**Four-flipper turtle underwater robot**

**Who needs it**
- A science centre shows how turtles swim, in its own tank and on harbour days. It wants the first robots in front of visitors this season.
- Yearly volume: 2.

**Swimming**
- Free swimming, with no tether and four separately driven flippers.
- Moves ahead, astern, sideways, up and down, and turns about all three axes.
- Each flipper beats ±60° about any mean direction, once a second, and makes short swings at 600°/s.
- Each flipper bears 1.8 N of water force. One that is held or knocked must not break its drive.
- Holds a set depth by itself.

**Use**
- Fresh and sea water to 10 m, IP68.
- 4 hours on a charge; ready again overnight.
- Visitors can watch the electronics at work while it swims.
- Records video ahead and downward, at least 70° across under water.

**Size and mass**
- Hull no longer than 320 mm.
- Swims through a 300 mm square opening, whatever its flippers do.
- No more than 2.5 kg in air.

**Safety and handling**
- Rises by itself when power fails, and comes up when water gets in.
- Staff switch it on and stop it from outside.
- Staff adjust it between fresh and sea water without opening the hull.
- A worn drive is replaced on the bench with hand tools.

**Must mate with**
- The centre's 12 V supply, whose lead ends in a 3-pin M8 plug (IEC 61076-2-104). Charging needs no tool and no opening of the hull.

**Maker**
- An instrument workshop with sheet metal work, welding, lathes, mills, grinding, 3D printers, woodwork, small-batch casting and moulding, and electronics assembly. Suppliers do castings, forgings, extrusions, gears, plating, circuit boards and standard parts.

## Design

**What depth, buoyancy and the flippers ask**

Ten metres of water is 0.1 MPa. On a 101 mm bore that pushes each hull end inward with 0.1 × π/4 × 101² = 800 N. A robot that hovers must weigh what it displaces, so 2.5 kg also limits the volume to 2.5 litres.

A ±60° beat once a second peaks at 60 × 2π = 377°/s, so the 600°/s swing sets the drive's speed. With 1.8 N acting 70 mm from the shaft, a flipper asks for 0.126 N m.

**A clear tube that holds the pressure**

Visitors must see in, so the middle of the hull is cast acrylic. A box with a flat 110 × 156 mm side, 5 mm thick, would see about 0.44 × 0.1 × 110²/5² = 21 MPa, too much for acrylic under lasting load. A tube 110 mm outside and 100 mm inside sees 0.1 × 110/(2 × 4.5) = 1.2 MPa at its bored ends. A 130 mm tube of the same length would displace 2.07 litres instead of 1.48. That adds 0.59 kg and breaks the mass limit.

Anodised aluminium rings close the ends, each with two 3 mm O-rings squeezed to 2.4 mm. Water pressure seats the rings. The two 4 mm tie rods hold the ends on in air and against pressure from inside, where a valve opens at 0.5 bar: 0.05 × 8,010 mm² = 400 N, or 200 N per rod. Wave washers at the rear take up the acrylic's growth in the warm.

**Drives at the ends, shafts splayed**

A drive is 64 mm long from motor tail to pod face. Two in line across the tube are 128 mm long. They would stick out through holes in the acrylic and take the electronics' place. I put two in a milled housing on each end ring.

A flipper pushes only in the plane square to its shaft. Shafts square to the hull could never push it sideways. Splayed by 30°, each gives cos 30° = 87 % of its thrust ahead, or 50 % aside. At 45° only 71 % would be left for ahead.

Yellow PA12 domes cover the housings and flood through their vents. Dry domes would need seals of their own and hold some 0.4 kg worth of water, which uses up most of the margin to 2.5 kg.

**A drive that may be held**

A hobby servo is about 40 × 20 mm in section and stops after part of a turn. A 12 mm gearmotor fits an 18 mm bore and turns without end. At 210:1 it runs free at 150 rpm on 6 V; 600°/s is 100 rpm. I estimate 0.10 N m and 6.5 V for that swing, and 0.045 N m r.m.s. for steady beating, against 0.07 N m lasting.

The torques are stepped: 0.126 N m asked, 0.17 at the motor's 1 A limit, 0.18 at the slip clutch, 0.2 allowed by the gearbox. The clutch clamps a brass hub with about 155 N: 0.15 × 155 × (3.2 + 4.5) mm = 0.18 N m. The angle magnet sits on the flipper shaft, beyond the clutch, so a slip loses no zero.

A sliding bronze disc passes torque alone to the stainless shaft. Two 6 × 13 × 5 bearings, 8.4 mm apart, take the bending. The 1.8 N acts 26.6 mm outboard of the outer one and loads the inner with 1.8 × 26.6/8.4 = 5.7 N. A double-lip FKM seal runs on a ground, hard-chromed track outboard of them.

Bearings and lip seal sit in the pod. Motor, clutch and angle board plug into its tail under one screw, so a motor change leaves both alone.

**Soft flippers**

Visitors' fingers come near the blades, so these are silicone, 120 mm long, 49.5 mm wide and 11 mm thick at the shaft. A brass spar runs through each, and a soldered brass plate, with silicone through its holes, carries the torque. The shaft's screw hole is blind, so a flipper goes on one way only.

**Two eyes behind one pane**

One camera head with a 60° field sees less than 60° through a flat pane in water. I aim two heads 27° outward and 20° down. The outer edge leaves at 57° in air and asin(sin 57°/1.33) = 39° in water, so the pair sees 78° across. A small computer records the video.

**Power, depth and leads**

Two 18650 cells of 3.4 Ah would hold 25 Wh. At a 6 W average that is 4.2 h, and the 6.6 V cut-off leaves more than the spare 1 Wh in the cells. So the pack has two 21700 cells: 7.4 V, 5 Ah and 37 Wh. It slides into a printed ABS tray beneath the main board, behind the computer. Magnets held outside the tube switch the robot on and stop it. The capped M8 socket on top feeds the charger on the front ring.

The depth sensor reads through a hose from the front ring. A 0.3 mm orifice limits a burst hose to 0.6 × 0.071 mm² × 14 m/s = 0.6 ml/s at 10 m. Leak probes lie at both ends of the bore.

No cable passes a moving joint. The rear leads are looped so that the rear end can be plugged in while it is still 80 mm off the tube. The charging lead has a plug series of its own, because 12 V on a sensor input could destroy it.

**Trim from outside**

Two stainless plates under the tray, 74 g together, bring the robot close to balance. A stud under each dome takes up to twelve thin weights of 5.6 g in water; eight are fitted in all, seven of them in front against the battery's 145 g aft. Sea water asks for 2.07 litres × 25 g = 52 g more, and the 16 free places give 90 g.

**Making two a year**

At this volume only the blades earn a mould. Rings, pods and shafts are turned and milled from bar, and housings are milled from plate. The domes are printed in nylon powder, which needs no supports in the nose recess. Flat plates are laser cut.

**Assembly and opening**

The front end comes first. Tray, ballast, battery, computer and board are built onto it, then the tube slides over. The rear leads are plugged in and the rear end is pushed home. A vacuum at the relief valve's port tests the seals before domes and flippers go on. To open the hull, the rear dome comes off and the relief valve is unscrewed first: 0.5 bar left inside would throw the rear end out with 400 N. Then the rear dome nuts come off and the jack nuts push the rear end out. Notches in the front ring let the tube be levered off.

**Check against the brief**

- Hull length: met, 2 × (78 + 7 + 3 + 55) = 286 mm against 320.
- 300 mm opening: met. Level blades span 2 × (99 cos 30° + 93 sin 30°) = 264 mm; upright ones 194 mm.
- Mass: met, about 2.05 kg against 2.5.
- All directions of motion: the geometry gives them; control to be tested.
- ±60° once a second about any direction: to be tested. The joint has no stops, and the estimated 0.045 N m r.m.s. lies under the motor's lasting 0.07.
- 600°/s: to be tested. The estimated 6.5 V leaves 0.1 V at the pack's 6.6 V cut-off, which must rise if the swing falls short there.
- 1.8 N: met as a peak, 0.126 N m against 0.17; held without a pause, it would exceed the motor's lasting 0.07, so the controller needs a time limit, still to be worked out.
- Held or knocked flipper: to be tested. The clutch's 0.18 N m lies close above the motor's 0.17 and only a tenth below the gearbox's 0.2, and must be set on a gauge. If wear or standing shifts it past either, current limit and clutch must both be set lower. A sideways knock is to be tested.
- Depth holding: sensor fitted; to be tested.
- 10 m and IP68: to be tested. Life in sea water isn't shown: the contacts between stainless steel, brass and aluminium must be checked for corrosion before release.
- 4 hours: to be tested at the final trim. 37 Wh at a 6 W average gives 6.2 h. I reckon that the 6.6 V cut-off leaves up to a quarter in the cells; the other 28 Wh give 4.6 h, or 4 h at 6.9 W.
- Overnight charge: met, 5 Ah at 1 A takes 5 h plus the final taper.
- Visible electronics: met, through 124 mm of clear tube.
- Video: met across, 78° against 70°; the dome hides a few per cent of the picture. Downward it sees to asin(sin 43°/1.33) = 31°, not straight below; the centre must say if that will do.
- Rising without power: to be trimmed in a tank, at least 15 g light.
- Coming up on a leak: to be tested. At 0.6 ml/s those 15 g last 25 s. A larger leak may win. So before release it must be trimmed lighter, by as many of the eight weights as a flooding trial from 10 m asks for, and by ballast plates if those don't suffice. Each weight left off gives 9 s more, but the flippers must then push harder to stay down. Seven of the eight sit in front, so the robot must be levelled anew as they come off.
- Outside switching: to be tested, for the magnets' reach through the 5 mm wall.
- Fresh and sea trim: met, 90 g for the 52 g asked.
- 12 V charging: met if the centre's plug has holes, as the M8 socket has pins; to be asked.
- Drive replacement: met, with the hull open; one set screw holds each pod, and its leads unplug.
- First robots this season: not shown; delivery times must be asked.

The lighter trim isn't in the model yet: it still has all eight weights and both ballast plates.

Some weak spots stay open. The centre of mass lies only about 3.5 mm below the centre of buoyancy, so the robot rights itself weakly; if it rolls too far in the tank, it needs foam high up under the domes and more ballast low down, as the present plates already lie within 2 mm of the tube's wall. Ashore it must lie on a cushion, not on its flippers. Several like plugs on the board can still be swapped, even a leak probe's with a motor's; before release they need keys or series of their own.

design.py (build123d, millimetres) builds the pieces and their assembly, and ends with product, the parts list, where each made piece names the folder of its shop programs. Its other words: bodies: what moves as one, the first standing still; joins: how the copies of a body hold; joints: a tree, each at 0 in the pose drawn; flexible: thin and springy; cables: drawn only; order: each copy with the way it comes from, and how far; show: about six seconds of the product at work; tube: a soft hose that may be pinched shut; yearly: how many are made in a year; spec: the ratings, loads, sizes and flows of such a product; drives: what moves each axis; balances: it walks, flies, swims or balances; tolerances: datums, sizes and fits that matter, by piece. Part 1 of 3:

FILE: design.py
"""Four-flipper turtle robot: a clear pressure tube, two sealed drive ends under flooded domes, four silicone flippers."""

import functools
import math

from build123d import *


# ---- Hull. Pieces of an end have x across, y up and z outward from the flange's outer face.
HULL_D, TUBE_BORE, TUBE_LENGTH = 110, 100, 156
HULL_R = HULL_D / 2
LAND_D, LAND_LENGTH = 101, 17  # bored seal lands
FLANGE, SPIGOT = 7, 16
WEB, SPIGOT_BORE = 4, 91  # bulkhead
SPIGOT_D = LAND_D - 0.2
HULL_CORD, HULL_GROOVE_W, HULL_GROOVE_DEEP = 3, 3.5, 2.4  # gland for a 3 mm O-ring, ISO 3601
HULL_SEALS = (-11.5, -18)
END_AT = TUBE_LENGTH / 2 + FLANGE
ROD_D, ROD_X, LUG_R, LUG_BLEND = 4, 61, 5.5, 7
ROD_OUT, ROD_THREAD, WAVE_GAP = 4, 20, 1.1  # a wave washer takes up the 0.2 that the acrylic grows in the warm
ROD_LENGTH = 2 * (END_AT + ROD_OUT) + 1.5
PAD_HIGH, TAB_FROM = 9, 44  # dome tabs and screw pads on the ring
TAB_WIDE, KEY_HIGH = 16, 2  # each tab's foot runs out to the skin, and clocks the dome
PORT_AT, PORT_BOSS, PORT_THREAD, PORT_GLAND, PORT_GLAND_DEEP = (0, 26), 16, 8, 12, 1.2  # M8x1 port
VALVE_STEM = 24  # relief valve in the rear port
TRIM_AT, TRIM_TAP, STUD_D, STUD_LONG, STUD_IN = (0, -21), 8.7, 4, 25, 7.5  # stud for the trim weights, under each dome
TRIM, TRIM_FITTED = (48, 17, 1), (7, 1)  # fore and aft; each weighs 5.6 g in water, and a stud takes twelve: from 45 g lighter to 90 g heavier
TRAY_PITCH, TRAY_PAD, TRAY_TAP = 28, 9, 7
TRAY_SCREWS = [(side * TRAY_PITCH / 2, TRIM_AT[1]) for side in (-1, 1)]
PRY_D, PRY_WIDE, PRY_DEEP, PRY_BELOW = 16, 1.5, 3.5, 22  # a notch under each lug, to lever the ring out of the tube
SOCKET_AT, SOCKET_SEAT, SOCKET_SEAT_D, SOCKET_HOLE = 25, HULL_R - 0.6, 13, 8.2  # charging socket on top of the tube, from its rear end
SOCKET_FLANGE, SOCKET_NOSE, SOCKET_TAIL, SOCKET_CORD = (12, 1.5), 6, 18, 1  # M8 connector, IEC 61076-2-104
SOCKET_FLATS, SOCKET_NECK, SOCKET_NUT = 7, 4, (13, 4)  # two flats on its plain neck and its thread key it to tube and saddle
CAP_D, CAP_HIGH, CAP_GAP = 10.5, 8, 0.5
SADDLE, SADDLE_HOLE, SADDLE_FACE = (20, 16), 8.6, TUBE_BORE / 2 - 2  # long round the tube, whose curve keeps it from turning
WAY_LONG, WAY_HIGH, WAY_DEEP = 40, 13, 11  # cable way through ring and housing
TIE_Y, TIE_AT, TIE_LOOP = 3, -13.5, (9.8, 2.8, 3)  # cable tie that grips the drive leads behind the way
M3_CLEAR, M3_PRINTED, M4_CLEAR = 3.4, 3.6, 4.5

# ---- Drive housing
SPLAY = 30
ARM_HIGH, ARM_SIDE, ARM_FACE, ARM_EDGE, ARM_BLEND = 24, 55, 61, 4, 6
ARM_R = ARM_HIGH / 2
ARM_ROUND_FROM, NOSE_FACE = 49, 27
MOUTH_D, MOUTH_FROM, POD_BORE, POD_BORE_FROM, CAN_BORE, CAN_BORE_FROM = 19, 55, 18, 22, 14, 9
LOCK_AT, GRUB_D, GRUB_LONG = 57.5, 2.5, 4  # set screw that holds a pod
HOUSING_SCREWS, HOUSING_TAP = [(x, y) for x in (-39, 39) for y in (-4.5, 4.5)], 7
DOWELS, DOWEL_D, DOWEL_CLEAR, DOWEL_DEEP = [(-32, 0), (32, 0)], 3, 3.1, 5
CORD, GROOVE_W, GROOVE_DEEP = 1.5, 2, 1.2  # gland for a 1.5 mm O-ring, ISO 3601
FACE_SEAL = (90, 18, 6)  # length, height and corner radius of the face seal's centre line
EYE_Y, EYE_MOUTH, EYE_BORE, EYE_STEP, EYE_FLOOR, EYE_LOCK = -1, 19, 18, 22.5, 14.5, 24.5  # camera port and its window
EYE_THROAT, EYE_GRUB = 13, 5  # the throat passes the camera's USB plug
WINDOW_D, WINDOW_RIM, WINDOW_FROM, WINDOW_SEAL, WINDOW_NECK, WINDOW_HOLLOW, WINDOW_HOLLOW_TO = 22, 2.5, 17, 19.2, 16, 13, 27.5
CAMERA_D, LENS_D, LENS_LONG, LENS_AT = 17, 4, 3, (3.4, -1.9, 26.3)  # one lens on each side of the nose's rib, close behind the pane
LENS_OUT, LENS_DOWN = 27, 20  # each is aimed away from rib and roof; in water the two see 80 degrees across, and from 5 up to 30 down
HOLDER_D, HOLDER_FROM, HOLDER_ROOM, HOLDER_ROOM_TO, LENS_PROUD, LEAD_HOLE = WINDOW_HOLLOW - 0.2, WINDOW_FROM + 0.2, 10, 21.5, 0.5, 2.5

# ---- Domes
DOME_SKIRT, DOME_GAP = 3, 0.3
DOME_WALL = 3.5
VENT_D, VENTS = 10, [(0, 23), (-16, 12), (16, 12)]
DOME_SCREW_AT, WELL_WIDE, WELL_FLOOR = 6, 7, 53.2
AIR_SLOT = (40, 1)  # in the rim, on both sides of each key: the last air leaves here
TAB_R = HULL_R - DOME_WALL - DOME_GAP
RECESS_BACK, RECESS_FLAT, RECESS_FLARE, RECESS_WALL, RIB, EYE_OPENING = 30, 30, 35, 2.5, 3, 24
RIB_BLEND, ROOF_BLEND, RECESS_EDGE = 2.5, 1.2, 1
CROWN_SEAM_D, SEAM = 66, 0.6  # seam round the crown of the rear dome

# ---- Joint. Its pieces have z along the shaft, from the point where both shafts of an end meet
POD_D, POD_FACE, POD_TAIL_D, POD_SEAL = 22, 71, 17.6, 51.5
MOTOR_AT, MOTOR_PILOT, MOTOR_PITCH, MOTOR_SHAFT, MOTOR_SHAFT_LONG, MOTOR_FLAT = 32, 4, 9, 3, 9.3, 1  # N20 gearmotor face
MOUNT_D, MOUNT_W, FLOOR, HEAD_ROOM = 14, 4.5, 1.3, 3.4  # motor mount, which plugs into the pod's tail
MOUNT_TO, MOUNT_SCREW_AT, MOUNT_SCREW_TOP, SMALL_SCREW, SMALL_CLEAR, SUNK_HEAD = MOTOR_AT + MOUNT_W, 34.7, 8.6, 1.6, 1.8, 3.6
COUPLING_ROOM = 12
SHAFT_D, BEARING_D, BEARING_W, BEARING_AT = 6, 13, 5, 49  # ball bearing 686
COLLAR_D, COLLAR_W = 8, 3.4
BEARINGS = (BEARING_AT, BEARING_AT + BEARING_W + COLLAR_W)
CLIP_D, CLIP_BORE, CLIP_W, CLIP_GROOVE_W = 13.5, 11.2, 0.3, 0.4  # single-turn spiral retaining ring for a 13 mm bore
CLIP_AT = BEARINGS[1] + BEARING_W + 0.1
SEAL_D, SEAL_W, SEAL_PRESS = 16, 7, 0.2  # lip seal 6 x 16 x 7, DIN 3760
SEAL_AT = POD_FACE - SEAL_W
TRACK_D = SHAFT_D - 0.1  # the seal's track before its 0.02 of hard chrome; the outer bearing passes over it freely
STUB_D, STUB_TO = 5.5, 85.5
COUPLING_D, DISC_W, DISC_PLAY, SLIDE_PLAY, LEAD_IN = 10, 2, 0.25, 0.04, 0.3  # Oldham coupling
HUB_LUG_W, HUB_LUG_BORE, TONGUE_W, DISC_SLOT, DISC_NOTCH_FROM = 3, 7.8, 2.5, 6.8, 2.4
# Slip clutch: nut and disc spring clamp the coupling's hub between the sleeve's flange and a keyed washer. The nut is set for 0.18 N m on a torque gauge:
# some 155 N on two greased faces (friction 0.15, mean radii 3.2 and 4.5). The gearbox allows 0.2, and the encoder lies beyond the clutch.
SLEEVE_D, SLEEVE_PITCH, SLEEVE_FLAT, SLEEVE_FLANGE, SLEEVE_PLAY, GLUE_GAP = 5, 0.5, 1.9, (7.6, 0.8), 0.1, 0.02
HUB_WEB, HUB_RIM, CLUTCH_WASHER, CLUTCH_NUT = 1.3, 1, 0.5, (7, 1.6)
DISC_SPRING, SPRING_FREE, SPRING_FITTED = (10, 5.2, 0.4), 0.7, 0.54  # DIN 2093 B 10
SLEEVE_FROM, FLANGE_AT = MOUNT_TO + 0.4, MOTOR_AT + MOTOR_SHAFT_LONG - 0.2
SLEEVE_TO, HUB_FROM, HUB_TO = FLANGE_AT + SLEEVE_FLANGE[1], FLANGE_AT - HUB_WEB, FLANGE_AT + HUB_RIM
SPRING_AT, SHAFT_FROM = HUB_FROM - CLUTCH_WASHER, HUB_TO + 2 * DISC_PLAY
MAGNET_D, MAGNET_BORE, MAGNET_W, MAGNET_AT = 8, 5, 2.5, 44.8
SENSOR_FLAT, DIMPLE_D, DIMPLE_FLOOR = 6.6, 2.7, 8
ANGLE_BOARD, ANGLE_BOARD_FROM, ANGLE_BOARD_CORNER, ANGLE_BOARD_PLAY, RIBBON_PADS = (20, 8, 0.8), 28, 1.5, 0.1, 1.7

# ---- Flipper: x along the blade, y through it, z along the shaft. Rows: x, inner edge, outer edge, thickness.
BLADE_ROWS = [(-23, 78, 96, 1.2), (-22.3, 73, 100, 3.6), (-20, 68.5, 104.5, 6.2), (-16, 65, 108, 8.4), (-10, 63, 110, 10.2), (0, 62, 111, 11),
              (15, 62, 111.5, 11), (32, 62, 111.5, 9.8), (50, 63, 110.5, 8), (70, 66.5, 107, 5.8), (85, 70.5, 102.5, 4),
              (93, 74, 99, 2.8), (96, 77, 96, 1.8), (97, 79.5, 93.5, 1)]
BLADE_MIDDLE, MIDRIB_WIDE, MIDRIB_HIGH, MIDRIB_FROM, MIDRIB_TO = 86.5, 1.6, 0.3, -17, 92
FINE_RIBS, FINE_RIB_WIDE, FINE_RIB_HIGH, FINE_RIB_FROM, FINE_RIB_MARGIN = (-16, -12, -8, -4, 4, 8, 12, 16), 1.2, 0.12, 15, 3  # faint ribs beside it
NOTCH_WIDE, NICK_WIDE = 24, 5
SPAR_FROM, SPAR_HUB_D, SPAR_HUB_TO, SPAR_D, SPAR_TO, SPAR_TIP_D, SPAR_TIP_TO = 72, 8, 89, 5, 104, 3, 110
NICK_FROM = SPAR_TO + 1.5
PIN_AT, PIN_WELL = 82.5, 5.5
SPAR_BORE_DEEP, PIN_D, PIN_SEAT, PIN_HOLE = 14, 2.5, 3.7, 2.7  # inside of the spar
PIN_FLOOR = 1.7  # the stub's tapped hole is blind, so that a flipper is screwed on one way only
PLATE, PLATE_SEAT, PLATE_LAP, LAP_PLAY = 1, 0.5, (91, 101), 0.1  # root plate
PLATE_OUTLINE = [(-12, 91), (7, 91), (7, 76), (32, 79), (32, 98), (7, 101), (-12, 101)]
PLATE_HOLES, PLATE_HOLE_D = [(-7.5, 96), (13, 83), (13, 94), (25, 84), (25, 93)], 5
BLADE_ANGLES = {"front left": 80, "front right": 55, "rear right": 87, "rear left": 120}  # up from hover
MEAN_RANGE, STROKE = 180, 60

# ---- Inside the tube: x across, y along (nose at -y), z up from the hull's axis
BOARD = (92, 120, 1.6)
BOARD_SCREWS = [(x, y) for x in (-33, 33) for y in (-52, 0, 40)]
DECK_TOP, DECK, DECK_WIDE, TRAY_REAR, TRAY_WALL, SIDE_TOP, POST_D = -28, 5, 66, 75, 3, -13, 8
TRAY_FRONT = WEB - END_AT
EAR_TOP, EAR_LEAD = 28, 1  # the rear ears reach well above the axis, so that the rear ring holds the tray every way
PROBES, PROBE_TIP = [(0, -58), (0, 56)], 0.5 - TUBE_BORE / 2  # leak probes at both ends of the bilge: 1 ml wets them when level
PROBE_HOLES, PROBE_HOLE = [(0, -72), (-27, 61)], 8
INSERT_D, INSERT_LONG = 4, 4  # heat-set insert M3
BATTERY, BATTERY_R, BATTERY_Z, BATTERY_PLAY, FOAM, FOAM_FREE = (43, 74, 22), 10.5, DECK_TOP - 2, 0.5, 5, 6
BATTERY_Y = TRAY_REAR - FOAM - BATTERY[1] / 2
FINGER_NOTCH, CLAW_REACH = (20, 12), 4
BAR, BAR_Z, BAR_PITCH, BAR_BOSS = (62, 12, 2), -21, 54, 8
BAR_SCREWS = [(side * BAR_PITCH / 2, BAR_Z) for side in (-1, 1)]
COMPUTER_Y, COMPUTER_HOLES, COMPUTER_LIFT = -27, (58, 23), 3  # Raspberry Pi Zero hole pattern
HEADER_WAYS, COMPUTER_PINS = 40, (4, 6, 10, 8)  # its header's 5 V, ground, RXD and TXD, for the plug's 5 V, ground, TX and RX
CARD_Y, CARD_NOTCH, USB_X, USB_PLUG = 2, 18, 9, (11, 16, 6.5)
DESICCANT, DESICCANT_AT = (26, 18, 6), (-14, -57)
BALLAST, BALLAST_PLATES, BALLAST_Y, BALLAST_PITCH = (57, 28, 3), 2, -38, 16  # with the trim weights, level and 15 g light in fresh water
BALLAST_SCREWS = [(0, BALLAST_Y + side * BALLAST_PITCH / 2) for side in (-1, 1)]
CHARGER_AT, CHARGER = (20, 20), (25, 17, 1.2)  # on the front ring, which cools it
CONTROLLER_AT, IMU_AT, IMU_ROW = (17, -4), (36, 26), 6.35
PRESSURE_AT, PRESSURE_TURN, PRESSURE_PITCH, PRESSURE_LIFT = (-8, 4), 35, 23, 30
PRESSURE_POSTS = [tuple(Vector(PRESSURE_AT) + Vector(s * PRESSURE_PITCH / 2, 0).rotate(Axis.Z, PRESSURE_TURN))[:2] for s in (-1, 1)]
SENSOR_CASE, SENSOR_PORT_Z, SENSOR_PORT_TO, BARB_D, BARB_TO, HOSE_BORE, HOSE_D = (15, 22, 9), 5, 19, 4.8, 22, 4, 6
ORIFICE = 0.3  # in the nipple: should hose or sensor fail at 10 m, 0.6 ml a second comes in, and a leak probe calls the robot up
PLUG_PITCH, PLUG_HIGH = 2.54, 15  # Molex KK 254
REAR_PLUGS = 53  # all that comes from the rear end or the tube plugs in along this edge, 25 mm inside the tube's mouth
PLUGS = {  # place, ways, turn
    "motor front right": ((-40, -28), 2, 90), "motor front left": ((-40, -13), 2, 90), "leak front": ((-40, 13), 2, 90), "leak rear": ((-40, 28), 2, 90),
    "motor rear right": ((0, REAR_PLUGS), 2, 0), "motor rear left": ((15, REAR_PLUGS), 2, 0), "socket": ((-23, REAR_PLUGS), 2, 0),
    "angle rear right": ((-11, REAR_PLUGS), 4, 0), "angle rear left": ((27, REAR_PLUGS), 4, 0), "angle front right": ((-25, 19), 4, 0), "angle front left": ((19, 24), 4, 0),
    "pressure": ((-8, 26), 3, 0), "computer": ((-21, -53), 4, 0), "charger": ((18, -53), 5, 0)}
BATTERY_PLUG_AT, BATTERY_PLUG_PITCH, BATTERY_WAYS = (-36, REAR_PLUGS), 3.96, 3  # JST VH
SOCKET_PLUG_PITCH, SOCKET_PLUG_HIGH = 2, 8  # JST PH: the socket's 12 V lead has a series of its own, and mates with no other header
SOCKET_HEADER, SOCKET_HEADER_OFF, SOCKET_HEADER_WALL = (5.9, 4.5, 6), 0.55, 0.5  # its shroud, whose middle lies ahead of the pins


# ---- Sketch helpers
UP, DOWN = (Align.CENTER, Align.CENTER, Align.MIN), (Align.CENTER, Align.CENTER, Align.MAX)
FLIP, TO_Y, TO_MINUS_Y = Rot(180, 0, 0), Rot(-90, 0, 0), Rot(90, 0, 0)


def half_section(profile):
    """The face inside a profile of (diameter, z) points, to revolve about z."""
    return Face(Wire.make_polygon([(d / 2, 0, z) for d, z in profile]))


def gland(d, root, middle, wide):
    """Profile points of a groove in the diameter d, with z rising."""
    return [(d, middle - wide / 2), (root, middle - wide / 2), (root, middle + wide / 2), (d, middle + wide / 2)]


def along_shaft(out, aside):
    """Plan point (x, z) of an end: so far out along the shaft on the +x side, and so far aside toward the hull's middle."""
    c, s = math.cos(math.radians(SPLAY)), math.sin(math.radians(SPLAY))
    return out * c + aside * s, out * s - aside * c


def shaft_plane(side, out=0):
    """Square to the shaft of that side, with y up."""
    return Plane(Rot(0, side * (90 - SPLAY), 0)).offset(out)


# ---- Hull
TUBE_END = [(TUBE_BORE, LAND_LENGTH + 1), (LAND_D, LAND_LENGTH), (LAND_D, 2), (LAND_D + 1.4, 0), (HULL_D - 0.6, 0), (HULL_D, 0.3)]


def socket_hole(d, play):
    """The charging socket's panel cut-out, with its two flats."""
    with BuildSketch(mode=Mode.PRIVATE) as hole:
        Circle(d / 2)
        Rectangle(SOCKET_FLATS + play, d + 1, mode=Mode.INTERSECT)
        fillet(hole.vertices(), 1.5)
    return hole.sketch


TUBE_HOLE = socket_hole(SOCKET_HOLE, 0.1)


def make_tube():
    seat = Plane((0, SOCKET_SEAT, SOCKET_AT), (1, 0, 0), (0, 1, 0))
    with BuildPart() as tube:
        revolve(half_section(TUBE_END + [(d, TUBE_LENGTH - z) for d, z in reversed(TUBE_END)]), Axis.Z)
        with Locations(seat):
            Cylinder(SOCKET_SEAT_D / 2, HULL_R, align=UP, mode=Mode.SUBTRACT)
        extrude(seat * TUBE_HOLE, HULL_D - TUBE_BORE, dir=(0, -1, 0), mode=Mode.SUBTRACT)
    return tube.part


def make_saddle():
    """Gives the charging socket's nuts a flat face inside the tube, and shares the cap's torque with the tube; z = 0 is that face."""
    with BuildPart() as saddle:
        with BuildSketch():
            RectangleRounded(*SADDLE, 4)
        extrude(amount=TUBE_BORE / 2)
        extrude(socket_hole(SADDLE_HOLE, 0.3), TUBE_BORE / 2, dir=(0, 0, 1), mode=Mode.SUBTRACT)
        with Locations((0, 0, -SADDLE_FACE)):
            Cylinder(TUBE_BORE / 2, 2 * SADDLE[1], rotation=(90, 0, 0), mode=Mode.INTERSECT)
    return saddle.part


SPIGOT_END = -FLANGE - SPIGOT
HULL_GROOVE_D = LAND_D - 2 * HULL_GROOVE_DEEP
PRY_CENTRES = [tuple(Vector(side * (HULL_R - PRY_DEEP + PRY_D / 2), 0).rotate(Axis.Z, -side * PRY_BELOW))[:2] for side in (1, -1)]


def flange_outline():
    with BuildSketch(mode=Mode.PRIVATE) as outline:
        Circle(HULL_R)
        SlotCenterToCenter(2 * ROD_X, 2 * LUG_R)
        fillet([v for v in outline.vertices() if abs(math.hypot(v.X, v.Y) - HULL_R) < 0.01], LUG_BLEND)
    return outline.sketch


def ring_pads():
    with BuildSketch(mode=Mode.PRIVATE) as pads:
        Rectangle(TAB_WIDE, HULL_D)
        Circle(TAB_R, mode=Mode.INTERSECT)
        Rectangle(HULL_D, 2 * TAB_FROM, mode=Mode.SUBTRACT)
        fillet(pads.vertices(), 2)
        with Locations(PORT_AT):
            Circle(PORT_BOSS / 2)
        with Locations(TRIM_AT):
            SlotCenterToCenter(TRAY_PITCH, TRAY_PAD)
    return pads.sketch


def ring_keys():
    with BuildSketch(mode=Mode.PRIVATE) as keys:
        Rectangle(TAB_WIDE, HULL_D + 6)
        Rectangle(HULL_D, 2 * TAB_FROM, mode=Mode.SUBTRACT)
        fillet(keys.vertices(), 2)
        Circle(HULL_R, mode=Mode.INTERSECT)
    return keys.sketch


def make_ring():
    grooves = [p for z in sorted(HULL_SEALS) for p in gland(SPIGOT_D, HULL_GROOVE_D, z, HULL_GROOVE_W)]
    with BuildPart() as ring:
        extrude(flange_outline(), FLANGE, dir=(0, 0, -1))
        revolve(half_section([(0, SPIGOT_END), (SPIGOT_D - 1.2, SPIGOT_END), (SPIGOT_D, SPIGOT_END + 1.5), *grooves, (SPIGOT_D, -FLANGE), (0, -FLANGE)]), Axis.Z)
        revolve(half_section([(0, SPIGOT_END), (SPIGOT_BORE + 2, SPIGOT_END), (SPIGOT_BORE, SPIGOT_END + 1), (SPIGOT_BORE, -WEB), (0, -WEB)]), Axis.Z, mode=Mode.SUBTRACT)
        extrude(ring_pads(), PAD_HIGH, dir=(0, 0, 1))
        extrude(ring_keys(), KEY_HIGH, dir=(0, 0, 1))
        with BuildSketch(Plane.XY.offset(PAD_HIGH)):
            SlotOverall(WAY_LONG, WAY_HIGH)
            for places, d in ((HOUSING_SCREWS, M3_CLEAR), (DOWELS, DOWEL_D), ([(-ROD_X, 0), (ROD_X, 0)], M4_CLEAR), ([PORT_AT], PORT_THREAD)):
                with Locations(places):
                    Circle(d / 2)
        extrude(amount=-PAD_HIGH - FLANGE, mode=Mode.SUBTRACT)
        with Locations((*PORT_AT, PAD_HIGH)):
            Hole(PORT_GLAND / 2, PORT_GLAND_DEEP)
        with Locations((*TRIM_AT, PAD_HIGH)):
            Hole(STUD_D / 2, TRIM_TAP + 1.3)
        with Locations([(x, y, -FLANGE) for x, y in PRY_CENTRES]):
            Cylinder(PRY_D / 2, PRY_WIDE, align=UP, mode=Mode.SUBTRACT)
        with BuildSketch(Plane.XY.offset(-WEB)):
            with Locations(TRAY_SCREWS):
                Circle(1.5)
        extrude(amount=TRAY_TAP + 1.5, mode=Mode.SUBTRACT)
        for side in (1, -1):
            with BuildSketch(Plane((0, side * HULL_R, DOME_SCREW_AT), z_dir=(0, -side, 0))):
                Circle(1.5)
            extrude(amount=HULL_R - TAB_FROM, mode=Mode.SUBTRACT)
    return ring.part


def trim_outline():
    with BuildSketch(mode=Mode.PRIVATE) as outline:
        RectangleRounded(*TRIM[:2], 2)
        Circle(M4_CLEAR / 2, mode=Mode.SUBTRACT)
    return outline.sketch


def make_trim_weight():
    """Sets buoyancy and pitch with the hull shut. The drive housing beside it keeps it from turning."""
    with BuildPart() as weight:
        extrude(trim_outline(), TRIM[2])
    return weight.part


def make_rod():
    """M4 at both ends."""
    with BuildPart() as rod:
        Cylinder(ROD_D / 2, ROD_LENGTH)
        chamfer(rod.edges().filter_by(GeomType.CIRCLE), 0.5)
    return rod.part


def housing_plan():
    """The housing seen from above, as (x, z)."""
    c, s = math.cos(math.radians(SPLAY)), math.sin(math.radians(SPLAY))
    knee = along_shaft((ARM_SIDE - ARM_R * s) / c, ARM_R)
    throat = along_shaft((NOSE_FACE - ARM_R * c) / s, -ARM_R)
    side = [(ARM_SIDE, 0), knee, along_shaft(ARM_FACE, ARM_R), along_shaft(ARM_FACE, -ARM_R), throat]
    with BuildSketch(mode=Mode.PRIVATE) as plan:
        Polygon(*side, *[(-x, z) for x, z in reversed(side)], align=None)
        fillet([v for v in plan.vertices() if any(math.dist((abs(v.X), v.Y), p) < 0.01 for p in (knee, throat))], ARM_BLEND)
    return plan.sketch


def face_groove():
    long, high, r = FACE_SEAL
    with BuildSketch(mode=Mode.PRIVATE) as groove:
        RectangleRounded(long + GROOVE_W, high + GROOVE_W, r + GROOVE_W / 2)
        RectangleRounded(long - GROOVE_W, high - GROOVE_W, r - GROOVE_W / 2, mode=Mode.SUBTRACT)
    return groove.sketch


POD_SEAT = [(CAN_BORE, CAN_BORE_FROM), (CAN_BORE, POD_BORE_FROM), (POD_BORE, POD_BORE_FROM), (POD_BORE, MOUTH_FROM - 0.87), (MOUTH_D, MOUTH_FROM),
            (MOUTH_D, ARM_FACE - 0.5), (MOUTH_D + 0.58, ARM_FACE)]
EYE_SEAT = [(EYE_THROAT, WAY_DEEP - 1), (EYE_THROAT, EYE_FLOOR), (EYE_BORE, EYE_FLOOR), (EYE_BORE, EYE_STEP - 0.87), (EYE_MOUTH, EYE_STEP),
            (EYE_MOUTH, NOSE_FACE - 0.5), (EYE_MOUTH + 0.58, NOSE_FACE)]


def bore_section(profile):
    return half_section([(0, profile[0][1]), *profile, (0, profile[-1][1])])


def make_housing():
    with BuildPart() as housing:
        extrude(Plane.XZ * housing_plan(), ARM_R, both=True)
        flanks = [e for e in housing.edges() if abs(abs(e.center().Y) - ARM_R) < 0.01 and abs(e.center().X) > ARM_SIDE - 0.01]
        fillet(flanks, ARM_EDGE)
        for side in (1, -1):
            with BuildSketch(shaft_plane(side, ARM_ROUND_FROM)):
                with Locations((-side * ARM_R, 0)):
                    Rectangle(2 * ARM_R, ARM_HIGH + 2)
                Circle(ARM_R, mode=Mode.SUBTRACT)
            extrude(amount=ARM_FACE - ARM_ROUND_FROM + 1, mode=Mode.SUBTRACT)
            shaft = shaft_plane(side)
            revolve(shaft * bore_section(POD_SEAT), Axis(shaft.origin, shaft.z_dir), mode=Mode.SUBTRACT)
            with BuildSketch(Plane(shaft.z_dir * LOCK_AT, z_dir=(0, -1, 0))):
                Circle(GRUB_D / 2)
            extrude(amount=ARM_HIGH, mode=Mode.SUBTRACT)
        extrude(face_groove(), GROOVE_DEEP, dir=(0, 0, 1), mode=Mode.SUBTRACT)
        with BuildSketch():
            SlotOverall(WAY_LONG, WAY_HIGH)
        extrude(amount=WAY_DEEP, mode=Mode.SUBTRACT)
        for places, d, deep in ((HOUSING_SCREWS, 3, HOUSING_TAP + 1.2), (DOWELS, DOWEL_CLEAR, DOWEL_DEEP)):
            with BuildSketch():
                with Locations(places):
                    Circle(d / 2)
            extrude(amount=deep, mode=Mode.SUBTRACT)
        revolve(Pos(0, EYE_Y) * bore_section(EYE_SEAT), Axis((0, EYE_Y, 0), (0, 0, 1)), mode=Mode.SUBTRACT)
        with BuildSketch(Plane((0, EYE_Y, EYE_LOCK), z_dir=(0, 1, 0))):
            Circle(1.5)
        extrude(amount=ARM_HIGH, mode=Mode.SUBTRACT)
    return housing.part


WINDOW_TOP = NOSE_FACE + WINDOW_RIM
WINDOW_PLUG_D = EYE_BORE - 0.1
WINDOW_GROOVE_D = EYE_BORE - 2 * GROOVE_DEEP
WINDOW_NECK_W = 3.2


def make_window():
    """The camera's window at the nose, and the blank for the same port at the tail."""
    neck_from, neck_to = EYE_LOCK - WINDOW_NECK_W / 2, EYE_LOCK + WINDOW_NECK_W / 2
    with BuildPart() as window:
        revolve(half_section([(0, WINDOW_HOLLOW_TO), (WINDOW_HOLLOW, WINDOW_HOLLOW_TO), (WINDOW_HOLLOW, WINDOW_FROM), (WINDOW_PLUG_D - 0.6, WINDOW_FROM),
                              (WINDOW_PLUG_D, WINDOW_FROM + 0.3), *gland(WINDOW_PLUG_D, WINDOW_GROOVE_D, WINDOW_SEAL, GROOVE_W),
                              (WINDOW_PLUG_D, neck_from), (WINDOW_NECK, neck_from), (WINDOW_NECK, neck_to), (EYE_MOUTH - 0.1, neck_to), (EYE_MOUTH - 0.1, NOSE_FACE),
                              (WINDOW_D, NOSE_FACE), (WINDOW_D, WINDOW_TOP), (0, WINDOW_TOP)]), Axis.Z)
    return window.part


LENSES = [Pos(side * LENS_AT[0], *LENS_AT[1:]) * Rot(LENS_DOWN, side * LENS_OUT, 0) for side in (1, -1)]


def make_camera_holder():
    """Aims the two camera heads. Its prow stops on the pane; the window is turned until the heads lie level, and then locked."""
    with BuildPart() as holder:
        revolve(half_section([(0, HOLDER_ROOM_TO), (HOLDER_ROOM, HOLDER_ROOM_TO), (HOLDER_ROOM, HOLDER_FROM), (HOLDER_D, HOLDER_FROM), (HOLDER_D, WINDOW_HOLLOW_TO), (0, WINDOW_HOLLOW_TO)]), Axis.Z)
        with Locations(LENSES), Locations((0, 0, -LENS_PROUD)):
            Cylinder(HOLDER_D, HOLDER_D, align=UP, mode=Mode.SUBTRACT)
            Cylinder(LENS_D / 2 + 0.1, LENS_LONG - LENS_PROUD, align=DOWN, mode=Mode.SUBTRACT)
        with Locations([(lens * Pos(0, 0, 1 - LENS_LONG)).position for lens in LENSES]):
            Cylinder(LEAD_HOLE / 2, WINDOW_HOLLOW_TO - HOLDER_ROOM_TO, align=DOWN, mode=Mode.SUBTRACT)
    return holder.part


def dome_section(r, straight=DOME_SKIRT):
    with BuildSketch(Plane.XZ, mode=Mode.PRIVATE) as section:
        with BuildLine():
            Polyline((0, DOME_SKIRT + r), (0, 0), (r, 0), (r, DOME_SKIRT))
            CenterArc((0, DOME_SKIRT), r, 0, 90)
        make_face()
        Rectangle(r, straight, align=(Align.MIN, Align.MIN))
    return section.sketch


def recess_plan(wall):
    """The nose recess seen from above, grown by its wall."""
    flare = math.radians(RECESS_FLARE)
    x, z = RECESS_FLAT / 2 + wall * math.tan(flare / 2), RECESS_BACK - wall
    far = (x + HULL_R, z + HULL_R * math.tan(flare))
    with BuildSketch(Plane.XZ.offset(-wall), mode=Mode.PRIVATE) as plan:
        Polygon((-x, z), (x, z), far, (-far[0], far[1]), align=None)
        fillet(plan.vertices().group_by(Axis.Y)[0], 12 + wall)
    return plan.sketch


def dome_openings():
    """Cuts the vents, the air slots, the screw wells and the notches for the ring's keys and the drive arms."""
    with BuildPart(mode=Mode.PRIVATE) as openings:
        with BuildSketch(Plane.XZ):
            with Locations(VENTS):
                Circle(VENT_D / 2)
            with Locations((0, DOME_SCREW_AT)):
                Circle(M3_PRINTED / 2)
            Rectangle(TAB_WIDE + 2 * DOME_GAP, 2 * (KEY_HIGH + DOME_GAP))
            Rectangle(AIR_SLOT[0], 2 * AIR_SLOT[1])
        extrude(amount=HULL_D, both=True)
        for side in (1, -1):
            with BuildSketch(Plane.XZ.offset(side * WELL_FLOOR)):
                SlotCenterToCenter(2 * DOME_SCREW_AT, WELL_WIDE, rotation=90)
            extrude(amount=side * DOME_WALL)
            with BuildSketch(shaft_plane(side, 30)):
                with Locations((side * HULL_R / 2, 0)):
                    SlotCenterToCenter(HULL_R, ARM_HIGH + 2 * DOME_GAP)
            extrude(amount=HULL_R)
    return openings.part


def make_rear_dome():
    with BuildPart() as dome:
        revolve(dome_section(HULL_R), Axis.Z)
        revolve(dome_section(HULL_R - DOME_WALL, PAD_HIGH + 0.5), Axis.Z, mode=Mode.SUBTRACT)
        with Locations((0, 0, DOME_SKIRT + math.sqrt(HULL_R ** 2 - CROWN_SEAM_D ** 2 / 4))):
            Torus(CROWN_SEAM_D / 2, SEAM / 2, mode=Mode.SUBTRACT)
        add(dome_openings(), mode=Mode.SUBTRACT)
    return dome.part


def make_front_dome():
    with BuildPart() as room:
        revolve(dome_section(HULL_R - DOME_WALL, PAD_HIGH + 0.5), Axis.Z)
        extrude(recess_plan(RECESS_WALL), HULL_D, dir=(0, -1, 0), mode=Mode.SUBTRACT)
    with BuildPart() as recess:
        extrude(recess_plan(0), HULL_D, dir=(0, -1, 0))
        Box(RIB, 3 * HULL_D, 3 * HULL_D, mode=Mode.SUBTRACT)
        fillet([e for e in recess.edges().filter_by(Axis.Y) if math.dist((abs(e.center().X), e.center().Z), (RIB / 2, RECESS_BACK)) < 0.01], RIB_BLEND)
        fillet(recess.edges().group_by(Axis.Y)[-1], ROOF_BLEND)
    with BuildPart() as dome:
        revolve(dome_section(HULL_R).rotate(Axis.Z, 90), Axis.Z)
        add(recess.part, mode=Mode.SUBTRACT)
        skin = dome.faces().filter_by(GeomType.SPHERE).edges()
        fillet([e for e in skin if e.center().Z > RECESS_BACK - 0.01 and e.center().Y < 0.01], RECESS_EDGE)
        add(room.part, mode=Mode.SUBTRACT)
        with BuildSketch(Plane.XY.offset(RECESS_BACK - 1)):
            with Locations((0, EYE_Y)):
                Circle(EYE_OPENING / 2)
            Rectangle(HULL_D, HULL_D, align=(Align.CENTER, Align.MAX), mode=Mode.INTERSECT)
            Rectangle(RIB, HULL_D, mode=Mode.SUBTRACT)
        extrude(amount=2 * RIB_BLEND, mode=Mode.SUBTRACT)
        with Locations((0, EYE_Y, RECESS_BACK)):
            Cylinder(EYE_OPENING / 2, 2 * RECESS_WALL, align=DOWN, mode=Mode.SUBTRACT)
        add(dome_openings(), mode=Mode.SUBTRACT)
    return dome.part


# ---- Joint
POD_LAND_D, POD_PILOT_D = POD_BORE - 0.06, MOUTH_D - 0.04
POD_GROOVE_D = POD_BORE - 2 * GROOVE_DEEP
POD_OUTSIDE = [(POD_TAIL_D - 0.6, MOTOR_AT), (POD_TAIL_D, MOTOR_AT + 0.3), (POD_TAIL_D, BEARING_AT - 0.2), (POD_LAND_D, BEARING_AT + 0.5), (POD_LAND_D, MOUTH_FROM + 0.1),
               (POD_PILOT_D, MOUTH_FROM + 0.6), (POD_PILOT_D, ARM_FACE), (POD_D, ARM_FACE), (POD_D, POD_FACE - 1.2), (POD_D - 2.4, POD_FACE)]
POD_INSIDE = [(SEAL_D + 0.8, POD_FACE), (SEAL_D, POD_FACE - 0.7), (SEAL_D, SEAL_AT), (BEARING_D + 0.6, SEAL_AT), (BEARING_D, SEAL_AT - 0.3),
              (BEARING_D, BEARING_AT), (COUPLING_ROOM, BEARING_AT)]
MOUNT_SEAT = [(COUPLING_ROOM, MOUNT_TO), (MOUNT_D, MOUNT_TO), (MOUNT_D, MOTOR_AT + LEAD_IN), (MOUNT_D + 2 * LEAD_IN, MOTOR_AT)]
MOTOR_SCREWS = [(-MOTOR_PITCH / 2, 0), (MOTOR_PITCH / 2, 0)]
BOARD_SLOT_WIDE, BOARD_SLOT_TO = ANGLE_BOARD[1] + 2 * ANGLE_BOARD_PLAY, ANGLE_BOARD_FROM + ANGLE_BOARD[0] + ANGLE_BOARD_PLAY


def make_pod():
    """Carries seal and bearings. Motor, coupling and encoder board plug into its tail as one unit, and leave them alone."""
    sink = MOUNT_SCREW_TOP - SUNK_HEAD / 2
    with BuildPart() as pod:
        revolve(half_section(POD_OUTSIDE + POD_INSIDE + MOUNT_SEAT), Axis.Z)
        revolve(half_section(gland(POD_D, POD_GROOVE_D, POD_SEAL, GROOVE_W)), Axis.Z, mode=Mode.SUBTRACT)
        with Locations((0, 0, CLIP_AT)):
            Cylinder(CLIP_D / 2, CLIP_GROOVE_W, align=UP, mode=Mode.SUBTRACT)
        with BuildSketch(Plane.XZ):
            with Locations((0, BOARD_SLOT_TO)):
                RectangleRounded(BOARD_SLOT_WIDE, POD_D, ANGLE_BOARD_CORNER, align=(Align.CENTER, Align.MAX))
        extrude(amount=-POD_D, mode=Mode.SUBTRACT)
        with Locations(Plane((0, -sink, MOUNT_SCREW_AT), z_dir=(0, -1, 0))):
            Cone(0, SUNK_HEAD, SUNK_HEAD, align=UP, mode=Mode.SUBTRACT)
            Cylinder(SMALL_CLEAR / 2, 2 * sink, mode=Mode.SUBTRACT)
        with BuildSketch(Plane.XZ.offset(DIMPLE_FLOOR)):
            with Locations((0, LOCK_AT)):
                Circle(DIMPLE_D / 2)
        extrude(amount=POD_D, mode=Mode.SUBTRACT)
    return pod.part


MOUNT_FIT = MOUNT_D - 0.03
MOUNT_OUTSIDE = [(MOUNT_FIT, MOTOR_AT), (MOUNT_FIT, MOUNT_TO - LEAD_IN), (MOUNT_FIT - 2 * LEAD_IN, MOUNT_TO)]


def make_motor_mount():
    """The gearmotor is screwed to its back, the encoder board to its flat, and one countersunk screw holds it in the pod."""
    with BuildPart() as mount:
        revolve(half_section([(MOTOR_PILOT, MOTOR_AT + LEAD_IN), (MOTOR_PILOT + 2 * LEAD_IN, MOTOR_AT), *MOUNT_OUTSIDE, (MOTOR_PILOT, MOUNT_TO)]), Axis.Z)
        with Locations([(x, y, MOUNT_TO) for x, y in MOTOR_SCREWS]):
            CounterBoreHole(SMALL_CLEAR / 2, HEAD_ROOM / 2, MOUNT_W - FLOOR)
        with Locations((0, SENSOR_FLAT, MOTOR_AT)):
            Box(MOUNT_D, MOUNT_D, MOUNT_D, align=(Align.CENTER, Align.MIN, Align.CENTER), mode=Mode.SUBTRACT)
        with BuildSketch(Plane.XZ):
            with Locations((0, MOUNT_SCREW_AT)):
                Circle(SMALL_SCREW / 2)
        extrude(amount=MOUNT_D, both=True, mode=Mode.SUBTRACT)
    return mount.part


COLLAR_AT, COLLAR_TO, MAGNET_TO = BEARING_AT + BEARING_W, BEARINGS[1], MAGNET_AT + MAGNET_W
STUB_FIT, TAIL_FIT, TRACK_FROM = STUB_D - 0.03, MAGNET_BORE - 0.03, CLIP_AT + 0.5
SHAFT_INNER = [(TAIL_FIT - 0.6, SHAFT_FROM), (TAIL_FIT, SHAFT_FROM + 0.3), (TAIL_FIT, MAGNET_TO), (SHAFT_D - 0.3, MAGNET_TO), (SHAFT_D, MAGNET_TO + 0.6), (SHAFT_D, COLLAR_AT)]
SHAFT_OUTER = [(COLLAR_D, COLLAR_TO), (SHAFT_D, COLLAR_TO), (SHAFT_D, CLIP_AT), (TRACK_D, TRACK_FROM), (TRACK_D, SPAR_FROM - 1), (STUB_FIT, SPAR_FROM),
               (STUB_FIT, STUB_TO - 0.4), (STUB_FIT - 0.8, STUB_TO)]
HUB_LUG_TO = HUB_TO + DISC_W


def beside_tongue(wide, root, tip):
    """What is milled off both flanks of a tongue or lug, as (across, z), with a lead-in at its tip."""
    half, back = (wide - SLIDE_PLAY) / 2, math.copysign(LEAD_IN, root - tip)
    with BuildSketch(mode=Mode.PRIVATE) as flanks:
        for side in (1, -1):
            corners = [(side * half, root), (side * half, tip + back), (side * (half - LEAD_IN), tip), (side * COUPLING_D, tip), (side * COUPLING_D, root)]
            with BuildLine():
                Polyline(*corners, close=True)
            make_face()
    return flanks.sketch


def make_shaft():
    """Its tongue slides in the coupling's disc; the magnet and both bearings go against shoulders."""
    with BuildPart() as shaft:
        revolve(bore_section([*SHAFT_INNER, (COLLAR_D, COLLAR_AT), *SHAFT_OUTER]), Axis.Z)
        extrude(Plane.XZ * beside_tongue(TONGUE_W, SHAFT_FROM + DISC_W, SHAFT_FROM), SHAFT_D, both=True, mode=Mode.SUBTRACT)
        with BuildSketch(Plane.XZ.offset(-PIN_FLOOR)):
            with Locations((0, PIN_AT)):
                Circle(PIN_D / 2)
        extrude(amount=SHAFT_D, mode=Mode.SUBTRACT)
    return shaft.part


def d_section(d, flat):
    with BuildSketch(mode=Mode.PRIVATE) as section:
        Circle(d / 2)
        with Locations((flat, 0)):
            Rectangle(d, d, align=(Align.MIN, Align.CENTER), mode=Mode.SUBTRACT)
    return section.sketch


SLEEVE_OUTSIDE = [(SLEEVE_D - 2 * LEAD_IN, SLEEVE_FROM), (SLEEVE_D, SLEEVE_FROM + LEAD_IN), (SLEEVE_D, FLANGE_AT), (SLEEVE_FLANGE[0], FLANGE_AT), (SLEEVE_FLANGE[0], SLEEVE_TO)]
SLEEVE_BORE, SLEEVE_FLAT_TO = d_section(MOTOR_SHAFT + 2 * GLUE_GAP, MOTOR_FLAT + GLUE_GAP), HUB_FROM + 0.2


def make_clutch_sleeve():
    """Its bore takes the motor's 3 mm D-shaft, and retaining compound takes up the play. M5x0.5 for the nut, and a flat for the washer."""
    with BuildPart() as sleeve:
        revolve(bore_section(SLEEVE_OUTSIDE), Axis.Z)
        with Locations((SLEEVE_FLAT, 0, SLEEVE_FLAT_TO)):
            Box(SLEEVE_D, SLEEVE_D, SLEEVE_D, align=(Align.MIN, Align.CENTER, Align.MAX), mode=Mode.SUBTRACT)
        extrude(SLEEVE_BORE, SLEEVE_TO, dir=(0, 0, 1), mode=Mode.SUBTRACT)
    return sleeve.part


def clutch_washer_outline():
    hole = d_section(SLEEVE_D + 2 * SLEEVE_PLAY, SLEEVE_FLAT + SLEEVE_PLAY)
    with BuildSketch(mode=Mode.PRIVATE) as outline:
        Circle(COUPLING_D / 2)
        add(hole, mode=Mode.SUBTRACT)
    return outline.sketch


def make_clutch_washer():
    """Turns with the sleeve, so that a slip leaves spring and nut as they are set."""
    with BuildPart() as washer:
        extrude(clutch_washer_outline(), CLUTCH_WASHER, dir=(0, 0, 1))
    return washer.part


HUB_INSIDE = [(HUB_LUG_BORE, HUB_LUG_TO), (HUB_LUG_BORE, FLANGE_AT), (SLEEVE_D + SLEEVE_PLAY + 2 * LEAD_IN, FLANGE_AT), (SLEEVE_D + SLEEVE_PLAY, FLANGE_AT - LEAD_IN), (SLEEVE_D + SLEEVE_PLAY, HUB_FROM)]

def make_coupling_hub():
    """Its web is the clutch's friction plate; its two lugs reach past the sleeve's flange and drive the disc."""
    with BuildPart() as hub:
        revolve(half_section([*HUB_INSIDE, (COUPLING_D, HUB_FROM), (COUPLING_D, HUB_LUG_TO)]), Axis.Z)
        extrude(Plane.YZ * beside_tongue(HUB_LUG_W, HUB_TO, HUB_LUG_TO), COUPLING_D, both=True, mode=Mode.SUBTRACT)
    return hub.part


def make_coupling_disc():
    """Slides both ways, so that the gearbox takes torque alone: no offset of the bores, and no push on the flipper."""
    with BuildPart() as disc:
        with BuildSketch():
            Circle(COUPLING_D / 2)
            RectangleRounded(TONGUE_W, DISC_SLOT, 1, mode=Mode.SUBTRACT)
            with PolarLocations(DISC_NOTCH_FROM + COUPLING_D / 2, 2):
                RectangleRounded(COUPLING_D, HUB_LUG_W, 1, mode=Mode.SUBTRACT)
        extrude(amount=DISC_W)
    return disc.part


ANGLE_BOARD_HOLE = (MOUNT_SCREW_AT - ANGLE_BOARD_FROM, 0)


def make_angle_board():
    """The pod's slot guides it, and its chip lies in the magnet's middle plane."""
    with BuildPart() as board:
        with BuildSketch():
            RectangleRounded(*ANGLE_BOARD[:2], ANGLE_BOARD_CORNER, align=(Align.MIN, Align.CENTER))
            with Locations(ANGLE_BOARD_HOLE):
                Circle(SMALL_CLEAR / 2, mode=Mode.SUBTRACT)
        extrude(amount=ANGLE_BOARD[2])
    return board.part


# ---- Flipper
SPAR_OUTSIDE = [(SPAR_HUB_D, SPAR_FROM), (SPAR_HUB_D, SPAR_HUB_TO), (SPAR_D, SPAR_HUB_TO + 1), (SPAR_D, SPAR_TO), (SPAR_TIP_D, SPAR_TO + 1), (SPAR_TIP_D, SPAR_TIP_TO)]


def spar_blank():
    with BuildPart(mode=Mode.PRIVATE) as blank:
        revolve(bore_section(SPAR_OUTSIDE), Axis.Z)
        with Locations((0, -PLATE_SEAT, sum(PLATE_LAP) / 2)):
            Box(SPAR_HUB_D, SPAR_HUB_D, PLATE_LAP[1] - PLATE_LAP[0] + 2 * LAP_PLAY, align=(Align.CENTER, Align.MAX, Align.CENTER), mode=Mode.SUBTRACT)
    return blank.part


def pin_well():
    with BuildSketch(Plane.XZ.offset(PIN_SEAT), mode=Mode.PRIVATE) as well:
        with Locations((0, PIN_AT)):
            Circle(PIN_WELL / 2)
    return well.sketch


def make_spar():
    bottom = SPAR_FROM + SPAR_BORE_DEEP + 0.5
    with BuildPart() as spar:
        add(spar_blank())
        revolve(half_section([(0, SPAR_FROM), (STUB_D + 0.6, SPAR_FROM), (STUB_D, SPAR_FROM + 0.3), (STUB_D, bottom), (0, bottom + 1.5)]), Axis.Z, mode=Mode.SUBTRACT)
        extrude(pin_well(), SPAR_HUB_D, mode=Mode.SUBTRACT)
        with BuildSketch(Plane.XZ):
            with Locations((0, PIN_AT)):
                Circle(PIN_HOLE / 2)
        extrude(amount=SPAR_HUB_D, mode=Mode.SUBTRACT)
    return spar.part


def root_plate_outline():
    with BuildSketch(mode=Mode.PRIVATE) as outline:
        Polygon(*PLATE_OUTLINE, align=None)
        fillet(outline.vertices(), 3)
        with Locations(PLATE_HOLES):
            Circle(PLATE_HOLE_D / 2, mode=Mode.SUBTRACT)
    return outline.sketch


def make_root_plate():
    """The silicone runs through its holes and so turns with the spar."""
    with BuildPart() as plate:
        extrude(Plane.XZ.offset(PLATE_SEAT) * root_plate_outline(), PLATE, dir=(0, -1, 0))
    return plate.part


def even(rows, count):
    """Rows at even steps, on curves that pass through the given ones and never overshoot them."""
    steps = [math.hypot(b[0] - a[0], max(abs(v - u) for u, v in zip(a[1:], b[1:]))) for a, b in zip(rows, rows[1:])]
    rates = [[(v - u) / h for u, v in zip(a, b)] for a, b, h in zip(rows, rows[1:], steps)]
    slopes = [rates[0], *([2 * p * q / (p + q) if p * q > 0 else 0 for p, q in zip(a, b)] for a, b in zip(rates, rates[1:])), rates[-1]]
    out = []
    for i in range(count):
        s, k = i * sum(steps) / (count - 1), 0
        while k < len(steps) - 1 and s > steps[k]:
            s, k = s - steps[k], k + 1
        t, h = s / steps[k], steps[k]
        out.append([(1 + 2 * t) * (1 - t) ** 2 * a + t * (1 - t) ** 2 * h * p + t * t * (3 - 2 * t) * b + t * t * (t - 1) * h * q
                    for a, b, p, q in zip(rows[k], rows[k + 1], slopes[k], slopes[k + 1])])
    return out


def blade_section(x, inner, outer, thick, side):
    """Half an ellipse on one side of the blade's middle plane."""
    arc = Edge.make_ellipse((outer - inner) / 2, thick / 2, Plane((x, 0, (inner + outer) / 2), (0, 0, 1), (side, 0, 0)), 180, 360)
    return Face(Wire([arc, Edge.make_line(arc @ 1, arc @ 0)]))


def midrib_section(x, thick, side):
    """A low ridge along the middle of the blade's skin."""
    half, top = MIDRIB_WIDE / 2, thick / 2 + MIDRIB_HIGH
    return Face(Wire.make_polygon([(x, side * (top - abs(off)), BLADE_MIDDLE + off) for off in (-half, 0, half)]))


def fine_rib_section(x, inner, outer, thick, side, aside):
    """A faint ridge on the skin, so far aside from the middle."""
    skin = lambda z: thick / 2 * math.sqrt(1 - ((2 * z - inner - outer) / (outer - inner)) ** 2)
    corners = [(BLADE_MIDDLE + aside + k * FINE_RIB_WIDE, -FINE_RIB_HIGH if k else FINE_RIB_HIGH) for k in (-1, 0, 1)]
    return Face(Wire.make_polygon([(x, side * (skin(z) + rise), z) for z, rise in corners]))


@functools.cache
def blade_half(side):
    """The blade's outer shape on the +y or -y side of its parting."""
    rows = even(BLADE_ROWS, 36)
    with BuildPart(mode=Mode.PRIVATE) as half:
        loft([blade_section(*row, side) for row in rows])
        loft([midrib_section(x, thick, side) for x, _, _, thick in rows if MIDRIB_FROM < x < MIDRIB_TO])
        for aside in FINE_RIBS:
            loft([fine_rib_section(*row, side, aside) for row in rows if FINE_RIB_FROM < row[0] < MIDRIB_TO and abs(aside) + FINE_RIB_MARGIN < (row[2] - row[1]) / 2])
        with BuildSketch(Plane.XZ):
            with Locations((0, SPAR_FROM)):
                RectangleRounded(NOTCH_WIDE, NOTCH_WIDE, 0.8, align=(Align.CENTER, Align.MAX))
            with Locations((0, NICK_FROM)):
                RectangleRounded(NICK_WIDE, NOTCH_WIDE, 0.8, align=(Align.CENTER, Align.MIN))
        extrude(amount=NOTCH_WIDE, both=True, mode=Mode.SUBTRACT)
        if side < 0:
            extrude(pin_well(), SPAR_HUB_D, mode=Mode.SUBTRACT)
    return half.part


def make_blade():
    """Its origin lies in the spar, at the screw: the silicone shrinks toward that point."""
    halves, spar, plate = [blade_half(1), blade_half(-1)], spar_blank(), make_root_plate()
    with BuildPart() as blade, Locations((0, 0, -PIN_AT)):
        add(halves)
        add(spar, mode=Mode.SUBTRACT)
        add(plate, mode=Mode.SUBTRACT)
    return blade.part


# ---- Inside the tube
DECK_BOTTOM = DECK_TOP - DECK
COMPUTER_SCREWS = [(x * COMPUTER_HOLES[0] / 2, COMPUTER_Y + y * COMPUTER_HOLES[1] / 2) for x in (-1, 1) for y in (-1, 1)]


def battery_channel():
    """Across the tray, as (x, z): its claws lean in at 45 degrees over the pack's round shoulders."""
    half, top = BATTERY[0] / 2 + BATTERY_PLAY, BATTERY_Z + BATTERY[2]
    knee = top - BATTERY_R + (BATTERY_R + BATTERY_PLAY) * math.tan(math.radians(22.5))
    side = [(half, BATTERY_Z), (half, knee), (half - CLAW_REACH, knee + CLAW_REACH), (half - CLAW_REACH, top)]
    with BuildSketch(Plane.XZ.offset(-TRAY_REAR), mode=Mode.PRIVATE) as channel:
        Polygon(*side, *[(-x, z) for x, z in reversed(side)], align=None)
    return channel.sketch


def make_tray():
    """Screwed to the front ring; its two tall rear ears slide into the rear ring's spigot. With the bar off, the battery slides out aft."""
    fit, length, pack = SPIGOT_BORE / 2 - 0.3, TRAY_REAR - TRAY_FRONT, BATTERY[1] + FOAM
    on_deck = (Align.CENTER, Align.MAX, Align.MIN)
    with BuildPart() as tray:
        with BuildSketch(Plane.XZ.offset(-TRAY_REAR)):
            with Locations((0, DECK_BOTTOM)):
                Rectangle(DECK_WIDE + 2 * TRAY_WALL, SIDE_TOP - DECK_BOTTOM, align=(Align.CENTER, Align.MIN))
            with Locations((0, DECK_TOP)):
                Rectangle(DECK_WIDE, HULL_R, align=(Align.CENTER, Align.MIN), mode=Mode.SUBTRACT)
        extrude(amount=length)
        with Locations((0, TRAY_FRONT + TRAY_WALL, DECK_BOTTOM)):
            Box(HULL_D, TRAY_WALL, SIDE_TOP - DECK_BOTTOM, align=on_deck)
        with Locations([(side * DECK_WIDE, TRAY_REAR, DECK_BOTTOM) for side in (-1, 1)]):
            Box(DECK_WIDE, BAR_BOSS, EAR_TOP - DECK_BOTTOM, align=on_deck)
        with Locations((0, TRAY_REAR, DECK_BOTTOM)):
            Box(DECK_WIDE, BAR_BOSS, SIDE_TOP - DECK_BOTTOM, align=on_deck)
            Box(BATTERY[0] + 2 * (BATTERY_PLAY + TRAY_WALL), pack + TRAY_WALL, BATTERY_Z + BATTERY[2] - DECK_BOTTOM, align=on_deck)
        extrude(battery_channel(), pack, dir=(0, -1, 0), mode=Mode.SUBTRACT)
        with Locations((-DECK_WIDE / 2, COMPUTER_Y + CARD_Y, DECK_TOP + 1)):
            Box(4 * TRAY_WALL, CARD_NOTCH, HULL_R, align=UP, mode=Mode.SUBTRACT)
        for places, d, top in ((BOARD_SCREWS, POST_D, -BOARD[2]), (COMPUTER_SCREWS, 6, DECK_TOP + COMPUTER_LIFT)):
            with BuildSketch(Plane.XY.offset(DECK_BOTTOM)):
                with Locations(places):
                    Circle(d / 2)
            extrude(amount=top - DECK_BOTTOM)
        revolve(TO_Y * bore_section([(2 * fit, TRAY_FRONT), (2 * fit, TRAY_REAR - 2 * EAR_LEAD), (2 * (fit - EAR_LEAD), TRAY_REAR)]), Axis.Y, mode=Mode.INTERSECT)
        for places, top in ((BOARD_SCREWS, -BOARD[2]), (BALLAST_SCREWS, DECK_TOP)):
            with Locations([(x, y, top) for x, y in places]):
                Hole(INSERT_D / 2, INSERT_LONG + 2)
        with Locations([(x, y, DECK_TOP + COMPUTER_LIFT) for x, y in COMPUTER_SCREWS]):
            Hole(0.85, 6)
        with BuildSketch(Plane.XY.offset(DECK_BOTTOM)):
            with Locations(PROBE_HOLES):
                Circle(PROBE_HOLE / 2)
            with Locations((0, TRAY_REAR)):
                RectangleRounded(FINGER_NOTCH[0], 2 * FINGER_NOTCH[1], 5)
        extrude(amount=DECK, mode=Mode.SUBTRACT)
        for y, places, d, deep in ((TRAY_FRONT, TRAY_SCREWS, M3_PRINTED, -TRAY_WALL), (TRAY_REAR, BAR_SCREWS, INSERT_D, INSERT_LONG + 2)):
            with BuildSketch(Plane.XZ.offset(-y)):
                with Locations(places):
                    Circle(d / 2)
            extrude(amount=deep, mode=Mode.SUBTRACT)
    return tray.part


def bar_outline():
    with BuildSketch(mode=Mode.PRIVATE) as outline:
        RectangleRounded(*BAR[:2], 3)
        with Locations([(x, 0) for x, _ in BAR_SCREWS]):
            Circle(M3_CLEAR / 2, mode=Mode.SUBTRACT)
    return outline.sketch


def make_battery_bar():
    """Shuts the battery's channel. A rear end that is put on upside down stops against it with the relief valve's stem."""
    with BuildPart() as bar:
        extrude(bar_outline(), BAR[2])
    return bar.part


def ballast_outline():
    with BuildSketch(mode=Mode.PRIVATE) as outline:
        RectangleRounded(*BALLAST[:2], 4)
        with Locations([(x, y - BALLAST_Y) for x, y in BALLAST_SCREWS]):
            Circle(M3_CLEAR / 2, mode=Mode.SUBTRACT)
    return outline.sketch


def make_ballast():
    """Lies low and forward, against the battery's weight aft."""
    with BuildPart() as ballast:
        extrude(ballast_outline(), BALLAST[2])
    return ballast.part


BOARD_CORNER, BOARD_HOLE, BATTERY_PIN_HOLE = 3, 3.2, 1.7


def make_main_board():
    with BuildPart() as board:
        with BuildSketch():
            RectangleRounded(*BOARD[:2], BOARD_CORNER)
            with Locations(BOARD_SCREWS + PRESSURE_POSTS):
                Circle(BOARD_HOLE / 2, mode=Mode.SUBTRACT)
            with Locations(BATTERY_PLUG_AT), GridLocations(BATTERY_PLUG_PITCH, 1, BATTERY_WAYS, 1):
                Circle(BATTERY_PIN_HOLE / 2, mode=Mode.SUBTRACT)
        extrude(amount=BOARD[2])
    return board.part


# ---- Bought parts
def make_screw(d, length, head_d, head_high, key, domed=False):
    """A screw whose head bears on z = 0."""
    with BuildPart() as screw:
        Cylinder(head_d / 2, head_high, align=UP)
        chamfer(screw.edges().sort_by(Axis.Z)[-1], head_high * (0.6 if domed else 0.1))
        Cylinder(d / 2, length, align=DOWN)
        with BuildSketch(Plane.XY.offset(head_high)):
            RegularPolygon(key / 2, 6, major_radius=False)
        extrude(amount=-0.55 * head_high, mode=Mode.SUBTRACT)
    return screw.part


def make_sunk_screw(d, length, head_d, key):
    """A countersunk screw whose top lies on z = 0."""
    with BuildPart() as screw:
        revolve(bore_section([(d, -length), (d, (d - head_d) / 2), (head_d, 0)]), Axis.Z)
        with BuildSketch():
            RegularPolygon(key / 2, 6, major_radius=False)
        extrude(amount=-0.45 * d, mode=Mode.SUBTRACT)
    return screw.part


def make_set_screw(d, length):
    with BuildPart() as screw:
        Cylinder(d / 2, length, align=DOWN)
        chamfer(screw.edges().sort_by(Axis.Z)[0], 0.12 * d)
        with BuildSketch():
            RegularPolygon(d / 4, 6, major_radius=False)
        extrude(amount=-1.5, mode=Mode.SUBTRACT)
    return screw.part


def make_nut(d, flats, high, collar=0):
    with BuildPart() as nut:
        with BuildSketch():
            RegularPolygon(flats / 2, 6, major_radius=False)
        extrude(amount=high)
        if collar:
            Cylinder(flats / 2 - 0.2, high + collar, align=UP)
        Hole(d / 2)
    return nut.part


def make_dome_nut():
    with BuildPart() as nut:
        Cylinder(3.3, 8, align=UP)
        fillet(nut.edges().sort_by(Axis.Z)[-1], 3.1)
        with BuildSketch():
            RegularPolygon(3.5, 6, major_radius=False)
        extrude(amount=3.2)
        Cylinder(ROD_D / 2, 4.8, align=UP, mode=Mode.SUBTRACT)
    return nut.part


def make_sleeve(outside, bore, long, align=UP):
    """Washers, inserts, bearing rings, pins and the ring magnet."""
    with BuildPart() as sleeve:
        Cylinder(outside / 2, long, align=align)
        if bore:
            Hole(bore / 2)
    return sleeve.part


def make_disc_spring():
    """At its free height; its rim bears on z = 0."""
    outside, bore, thick = DISC_SPRING
    with BuildPart() as spring:
        revolve(half_section([(outside, 0), (outside, thick), (bore, SPRING_FREE), (bore, SPRING_FREE - thick)]), Axis.Z)
    return spring.part


def make_retaining_ring():
    with BuildPart() as ring:
        with BuildSketch():
            Circle(CLIP_D / 2)
            Circle(CLIP_BORE / 2, mode=Mode.SUBTRACT)
            Rectangle(CLIP_D, 3, align=(Align.MIN, Align.CENTER), mode=Mode.SUBTRACT)
        extrude(amount=CLIP_W)
    return ring.part


def make_o_ring(root, land, cord):
    """As it lies in its gland, between these two diameters."""
    with BuildPart() as ring:
        Torus((root + land) / 4, cord / 2)
    return ring.part
